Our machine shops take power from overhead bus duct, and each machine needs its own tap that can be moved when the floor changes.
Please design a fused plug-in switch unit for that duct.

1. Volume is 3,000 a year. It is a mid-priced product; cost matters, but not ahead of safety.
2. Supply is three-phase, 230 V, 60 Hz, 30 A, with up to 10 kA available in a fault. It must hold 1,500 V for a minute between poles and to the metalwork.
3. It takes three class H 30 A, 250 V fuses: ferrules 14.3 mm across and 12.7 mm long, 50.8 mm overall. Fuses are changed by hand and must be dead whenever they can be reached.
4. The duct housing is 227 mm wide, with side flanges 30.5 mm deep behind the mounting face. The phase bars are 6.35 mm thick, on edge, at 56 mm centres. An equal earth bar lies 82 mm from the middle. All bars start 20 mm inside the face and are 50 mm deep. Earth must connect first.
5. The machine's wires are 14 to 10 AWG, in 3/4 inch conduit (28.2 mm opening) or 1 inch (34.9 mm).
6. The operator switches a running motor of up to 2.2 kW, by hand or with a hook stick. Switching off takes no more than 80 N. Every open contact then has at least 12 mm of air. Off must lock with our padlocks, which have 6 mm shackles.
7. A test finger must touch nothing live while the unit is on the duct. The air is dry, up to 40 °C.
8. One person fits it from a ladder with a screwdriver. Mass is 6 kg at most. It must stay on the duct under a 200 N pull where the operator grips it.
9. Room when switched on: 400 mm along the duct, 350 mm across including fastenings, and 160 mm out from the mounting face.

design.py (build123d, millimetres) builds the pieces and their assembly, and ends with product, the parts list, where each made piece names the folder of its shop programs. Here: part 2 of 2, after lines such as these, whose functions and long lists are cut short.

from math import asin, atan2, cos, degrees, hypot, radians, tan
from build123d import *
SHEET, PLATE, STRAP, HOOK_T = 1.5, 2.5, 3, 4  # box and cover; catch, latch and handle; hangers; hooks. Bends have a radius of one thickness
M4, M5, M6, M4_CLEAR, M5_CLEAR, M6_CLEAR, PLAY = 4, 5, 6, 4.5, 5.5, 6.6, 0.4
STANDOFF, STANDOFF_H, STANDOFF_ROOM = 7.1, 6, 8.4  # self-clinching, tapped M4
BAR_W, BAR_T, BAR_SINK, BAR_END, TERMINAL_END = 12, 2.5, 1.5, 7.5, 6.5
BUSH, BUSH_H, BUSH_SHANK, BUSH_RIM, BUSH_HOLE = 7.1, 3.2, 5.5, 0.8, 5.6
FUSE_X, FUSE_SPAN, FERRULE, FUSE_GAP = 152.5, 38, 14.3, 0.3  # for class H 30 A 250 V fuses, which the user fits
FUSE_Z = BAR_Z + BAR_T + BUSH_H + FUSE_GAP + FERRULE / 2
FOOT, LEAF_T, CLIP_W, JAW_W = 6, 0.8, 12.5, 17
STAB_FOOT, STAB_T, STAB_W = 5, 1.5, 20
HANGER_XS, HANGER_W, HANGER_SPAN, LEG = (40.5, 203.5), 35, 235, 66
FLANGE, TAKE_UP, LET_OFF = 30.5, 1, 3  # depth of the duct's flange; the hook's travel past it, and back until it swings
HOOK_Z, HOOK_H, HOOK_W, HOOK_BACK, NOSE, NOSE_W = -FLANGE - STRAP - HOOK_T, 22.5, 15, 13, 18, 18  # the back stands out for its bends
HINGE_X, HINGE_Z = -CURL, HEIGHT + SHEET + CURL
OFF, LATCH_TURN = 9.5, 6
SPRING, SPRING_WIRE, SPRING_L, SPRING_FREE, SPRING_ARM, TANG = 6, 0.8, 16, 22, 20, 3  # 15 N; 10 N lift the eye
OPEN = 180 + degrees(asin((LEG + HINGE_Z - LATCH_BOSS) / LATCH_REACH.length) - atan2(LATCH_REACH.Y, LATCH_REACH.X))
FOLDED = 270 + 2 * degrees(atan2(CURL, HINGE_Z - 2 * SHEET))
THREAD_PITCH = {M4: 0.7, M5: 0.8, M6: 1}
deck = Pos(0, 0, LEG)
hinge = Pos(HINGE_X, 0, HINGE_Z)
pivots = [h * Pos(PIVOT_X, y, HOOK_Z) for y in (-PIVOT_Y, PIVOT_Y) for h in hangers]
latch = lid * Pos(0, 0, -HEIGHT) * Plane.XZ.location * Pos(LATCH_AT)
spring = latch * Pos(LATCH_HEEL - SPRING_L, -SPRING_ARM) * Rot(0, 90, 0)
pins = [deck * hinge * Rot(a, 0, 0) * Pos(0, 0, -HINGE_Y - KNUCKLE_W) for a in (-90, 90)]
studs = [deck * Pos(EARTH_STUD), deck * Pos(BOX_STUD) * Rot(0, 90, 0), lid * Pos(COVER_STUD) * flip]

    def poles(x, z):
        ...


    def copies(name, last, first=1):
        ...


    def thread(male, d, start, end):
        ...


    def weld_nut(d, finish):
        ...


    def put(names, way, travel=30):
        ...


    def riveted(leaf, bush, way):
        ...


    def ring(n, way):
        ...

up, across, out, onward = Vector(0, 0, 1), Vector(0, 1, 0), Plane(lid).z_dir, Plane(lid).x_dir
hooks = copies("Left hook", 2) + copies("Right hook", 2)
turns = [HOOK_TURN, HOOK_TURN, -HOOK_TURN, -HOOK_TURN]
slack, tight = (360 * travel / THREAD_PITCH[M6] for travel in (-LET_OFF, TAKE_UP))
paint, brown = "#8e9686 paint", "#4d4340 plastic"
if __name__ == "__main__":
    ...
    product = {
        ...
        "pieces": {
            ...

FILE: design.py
            "Weld nut": weld_nut(M4, paint),
            "Rivet bush": {"bought": "miniature rivet bush M4", "material": "brass", "finish": "tin", "set": True,
                           **thread(False, M4, -BAR_T - LEAF_T - BUSH_RIM, BUSH_H)},
            "Standoff": {"bought": f"STANDOFF M4x{STANDOFF_H}"},
            "Earth stud": {"bought": "STUD M5x12"},
            "Earth rivet": {"bought": f"RIVET 3x{SHEET + STAB_T:g}", "material": "copper"},
            "Stab rivet": {"bought": f"RIVET 3x{BAR_T + STAB_T:g}", "material": "copper"},
        },
        "bodies": {
            "box": ["Box-1"],
            "cover": ["Cover-1", "Handle-1", "Latch bracket-1", "Latch spring-1", "Latch screw-1", "Latch nut-1", "Blade carrier-1",
                      *copies("Switch blade", 3), *copies("Blade screw", 3), *copies("Blade nut", 3), *copies("Carrier screw", 2),
                      *copies("Lock washer", 15, 11), *copies("Standoff", 10, 9), "Earth stud-3", "Earth washer-3", "Earth nut-3"],
            "latch": ["Latch-1"],
            **{f"hook {n}": [hook] for n, hook in enumerate(hooks, 1)},
            **{f"clamp {n}": [f"Hook screw-{n}", f"Hook washer-{n}"] for n in (1, 2, 3, 4)},
        },
        "joins": [  # spot welds, as are the box's own corner laps; the nuts are projection welded
            *[[c, "Box-1", "weld"] for c in ["Catch-1", *copies("Hanger", 2), *copies("Barrier bracket", 2)]],
            *[[f"Weld nut-{n}", f"Barrier bracket-{n}", "weld"] for n in (1, 2)],
            *[[f"Hook nut-{n}", f"Hanger-{2 - n % 2}", "weld"] for n in (1, 2, 3, 4)],
            *[[c, "Cover-1", "weld"] for c in ("Handle-1", "Latch bracket-1")],
            # standoffs and studs clinch into the sheet; they are drawn without knurl and groove
            *[[c, "Box-1", "press"] for c in copies("Standoff", 8) + copies("Earth stud", 2)],
            *[[c, "Cover-1", "press"] for c in copies("Standoff", 10, 9) + ["Earth stud-3"]],
            *[[f"Rivet bush-{n}", leaf, "stake"] for n, leaf in enumerate(copies("Fuse clip", 6) + copies("Jaw", 6), 1)],
        ],
        "joints": [
            {"name": "cover", "type": "hinge", "on": "box", "moves": "cover", "at": (deck * hinge).position, "axis": across,
             "range": [OPEN - FOLDED, OPEN], "after": {"latch": LATCH_TURN}, "lifted": True, "holds_by": ["Latch-1", "Catch-1"]},
            {"name": "latch", "type": "hinge", "on": "cover", "moves": "latch", "at": latch.position, "axis": across, "range": [0, LATCH_TURN]},
            *[{"name": f"clamp {n}", "type": "screw", "on": "box", "moves": f"clamp {n}", "at": pivot.position, "axis": up,
               "pitch": THREAD_PITCH[M6], "range": [slack, tight]} for n, pivot in enumerate(pivots, 1)],
            *[{"name": f"hook {n}", "type": "turn-slide", "on": "box", "moves": f"hook {n}", "at": pivot.position, "axis": up,
               "range": {"slide": [-LET_OFF, TAKE_UP], "turn": sorted([0, turn])}, "after": {f"clamp {n}": slack},
               "holds_by": [hook, f"Hanger-{2 - n % 2}"]} for n, (hook, pivot, turn) in enumerate(zip(hooks, pivots, turns), 1)],
        ],
        "followers": [{"joint": f"hook {n}.slide", "between": [hook, f"Hook washer-{n}"], "toward": -1} for n, hook in enumerate(hooks, 1)],
        "stops": [
            *[{"joint": "cover", "at": at, "between": ["Cover-1", "Box-1"]} for at in (OPEN - FOLDED, OPEN)],
            *[{"joint": "latch", "at": at, "between": ["Latch-1", "Cover-1"]} for at in (0, LATCH_TURN)],
            *[{"joint": f"hook {n}.turn", "at": at, "between": [hook, f"Hanger-{2 - n % 2}"]}
              for n, (hook, turn) in enumerate(zip(hooks, turns), 1) for at in (0, turn)],
        ],
        "springs": [{"copy": "Latch spring-1", "from": ["cover", spring.position], "to": ["latch", (spring * Pos(0, 0, SPRING_L)).position]}],
        "bends": [[f"Jaw-{n + k}", f"Switch blade-{n}"] for n in (1, 2, 3) for k in (0, 3)],
        "harnesses": [{  # the cover's earth, on spots masked from the paint
            "name": "Earth jumper", "after": "Hinge pin-1",
            "ends": {"box": ring(2, [0, 1, 1]), "cover": ring(3, -across - onward)},
            "runs": [["box", 130, [0, -8, LEG + HINGE_Z + 12], "cover"]],
            "wires": [["PE", "box.1", "cover.1", "AWG10 flex green-yellow"]]}],
        "order": [
            {"put": ["Box-1"]},
            put(copies("Standoff", 8) + ["Earth stud-1"], -up),
            put(["Earth stud-2"], (-1, 0, 0)),
            *[{"group": f"hanger {n}", "steps": [{"put": [f"Hanger-{n}"]}, put([f"Hook nut-{n}", f"Hook nut-{n + 2}"], up)]} for n in (1, 2)],
            *[put([f"@hanger {n}"], -up) for n in (1, 2)],
            *[{"group": f"bracket {n}", "steps": [{"put": [f"Barrier bracket-{n}"]}, put([f"Weld nut-{n}"], -up)]} for n in (1, 2)],
            *[put([c], up, 80) for c in ("Catch-1", "@bracket 1", "@bracket 2")],
            put(["Earth stab-1"], -up),  # the box is painted before this
            put(copies("Earth rivet", 2) + ["Underlay-1"], up, 120),
            put(["Stab block-1"], up, 120),
            *[{"group": f"load {n}", "steps": [{"put": [f"Terminal-{n}"]}, *riveted(f"Fuse clip-{n}", n, 1)]} for n in (1, 2, 3)],
            {"group": "load side", "steps": [
                {"put": ["Load block-1"]},
                put(copies("Terminal nut", 3), up),
                *[put([f"@load {n}"], up) for n in (1, 2, 3)],
                put(copies("Contact washer", 3), -up),
                put(copies("Contact screw", 3), -up),
                put(copies("Terminal washer", 3), (-1, 0, 0)),
                put(copies("Terminal lock washer", 3), up),
                put(copies("Terminal screw", 3), up, 40)]},
            *[{"group": f"link {n}", "steps": [
                {"put": [f"Link-{n}"]},
                *riveted(f"Fuse clip-{n + 3}", n + 3, -1),
                *riveted(f"Jaw-{n}", n + 6, 1)]} for n in (1, 2, 3)],
            *[{"group": f"line {n}", "steps": [
                {"put": [f"Line strap-{n}"]},
                put([f"Stab-{n}"], -up),
                put([f"Stab rivet-{n}", f"Stab rivet-{n + 3}"], up),
                *riveted(f"Jaw-{n + 3}", n + 9, -1)]} for n in (1, 2, 3)],
            {"group": "line side", "steps": [
                {"put": ["Switch block-1"]},
                *[put([f"@{side} {n}"], up, 80) for side in ("link", "line") for n in (1, 2, 3)],
                put(copies("Contact washer", 12, 4), -up, 80),
                put(copies("Contact screw", 12, 4), -up, 80)]},
            put(["@line side"], up, 170),
            put(["@load side"], up, 120),
            put(["Hood-1", "Strap guard-1"], up, 120),
            put(copies("Lock washer", 8), up, 120),
            put(copies("Block screw", 4) + copies("Hood screw", 2) + copies("Guard screw", 2), up, 120),
            {"put": ["Barrier-1"], "path": [[0, 0, 7], [-3, 0, 0], [0, 0, 100]]},
            put(copies("Lock washer", 10, 9), up, 60),
            put(copies("Barrier screw", 2), up, 70),
            *[put([hook], (0, 1 if pivot.position.Y > 0 else -1, 0)) for hook, pivot in zip(hooks, pivots)],
            put(copies("Hook washer", 4), -up),
            put(copies("Hook screw", 4), -up, 50),
            {"group": "blades", "steps": [
                {"put": ["Blade carrier-1"]},
                put(copies("Switch blade", 3), -out),
                put(copies("Lock washer", 13, 11), out),
                put(copies("Blade screw", 3), out),
                put(copies("Blade nut", 3), -out)]},
            {"group": "cover", "steps": [
                {"put": ["Cover-1"]},
                put(copies("Standoff", 10, 9) + ["Earth stud-3"], out),
                put(["Handle-1", "Latch bracket-1"], out),
                {"put": ["Latch spring-1"], "path": [onward * (TANG + PLAY), out * 50]},  # the cover is painted before this
                {"put": ["Latch-1"], "path": [onward * (TANG + PLAY), out * 20, -onward * (TANG + PLAY), out * 60]},
                put(["Latch screw-1"], across),
                put(["Latch nut-1"], -across),
                put(["@blades"], -out),
                put(copies("Lock washer", 15, 14), -out, 70),
                put(copies("Carrier screw", 2), -out, 70)]},
            put(["@cover"], up),
            *[put([f"Hinge pin-{n}"], -Plane(pin).z_dir, 60) for n, pin in enumerate(pins, 1)],
            put(copies("Hinge clip", 2), (-1, 0, 0)),
            put(["Terminal washer-4"], up),
            *[put([f"Earth {kind}-{n}"], Plane(stud).z_dir) for n, stud in enumerate(studs, 1) for kind in ("washer", "nut")],
        ],
        "show": [
            {"move": {f"clamp {n}": slack for n in (1, 2, 3, 4)}, "seconds": 0.6},
            {"move": {f"hook {n}.turn": turn for n, turn in enumerate(turns, 1)}, "seconds": 0.5},
            {"move": {f"hook {n}.turn": 0 for n in (1, 2, 3, 4)}, "seconds": 0.5},
            {"move": {f"clamp {n}": 0 for n in (1, 2, 3, 4)}, "seconds": 0.6},
            {"move": {"cover": OPEN - OFF}, "seconds": 1.5},
            {"move": {"cover": OPEN - OFF - 0.5}, "seconds": 0.3},
            {"move": {"latch": LATCH_TURN}, "seconds": 0.4},
            {"move": {"cover": OPEN}, "seconds": 0.4},
            {"move": {"latch": 0}, "seconds": 0.4},
            {"move": {"latch": LATCH_TURN}, "seconds": 0.4},
            {"move": {"cover": OPEN - 2 * OFF}, "seconds": 0.3},
            {"move": {"latch": 0}, "seconds": 0.4},  # from here the cover opens the way it came
        ],
        "stands": False, "mounted": copies("Hanger", 2),
        "spec": {  # ratings hold with the unit fused, shut and on the duct, and its conduit fitted; 10 kA also needs keepers on the jaws
            "volts": 230, "amps": 30, "hz": 60, "ka": 10, "bil_kv": 4, "watts_lost": 12, "cooling": "AN", "ip": 20, "grams": 5200,
            # each hook at the handle's end: its share of the weight and of a pull of 200 N on the handle
            "loads": [{"on": "Left hook-2", "newtons": 160, "way": [0, 0, -1], "at": (pivots[1] * Pos(0, NOSE - STRAP, HOOK_T)).position}],
            "mates": [[c, "holder 14x51", p.position, [1, 0, 0]] for c, p in zip(copies("Fuse clip", 3), poles(FUSE_X, FUSE_Z))],
            "swap": {"pull": [0, 0, 1], "grip": "Box-1", "release": "clamp 1", "live": False, "tools": True},  # all four hooks free it
        },
    }
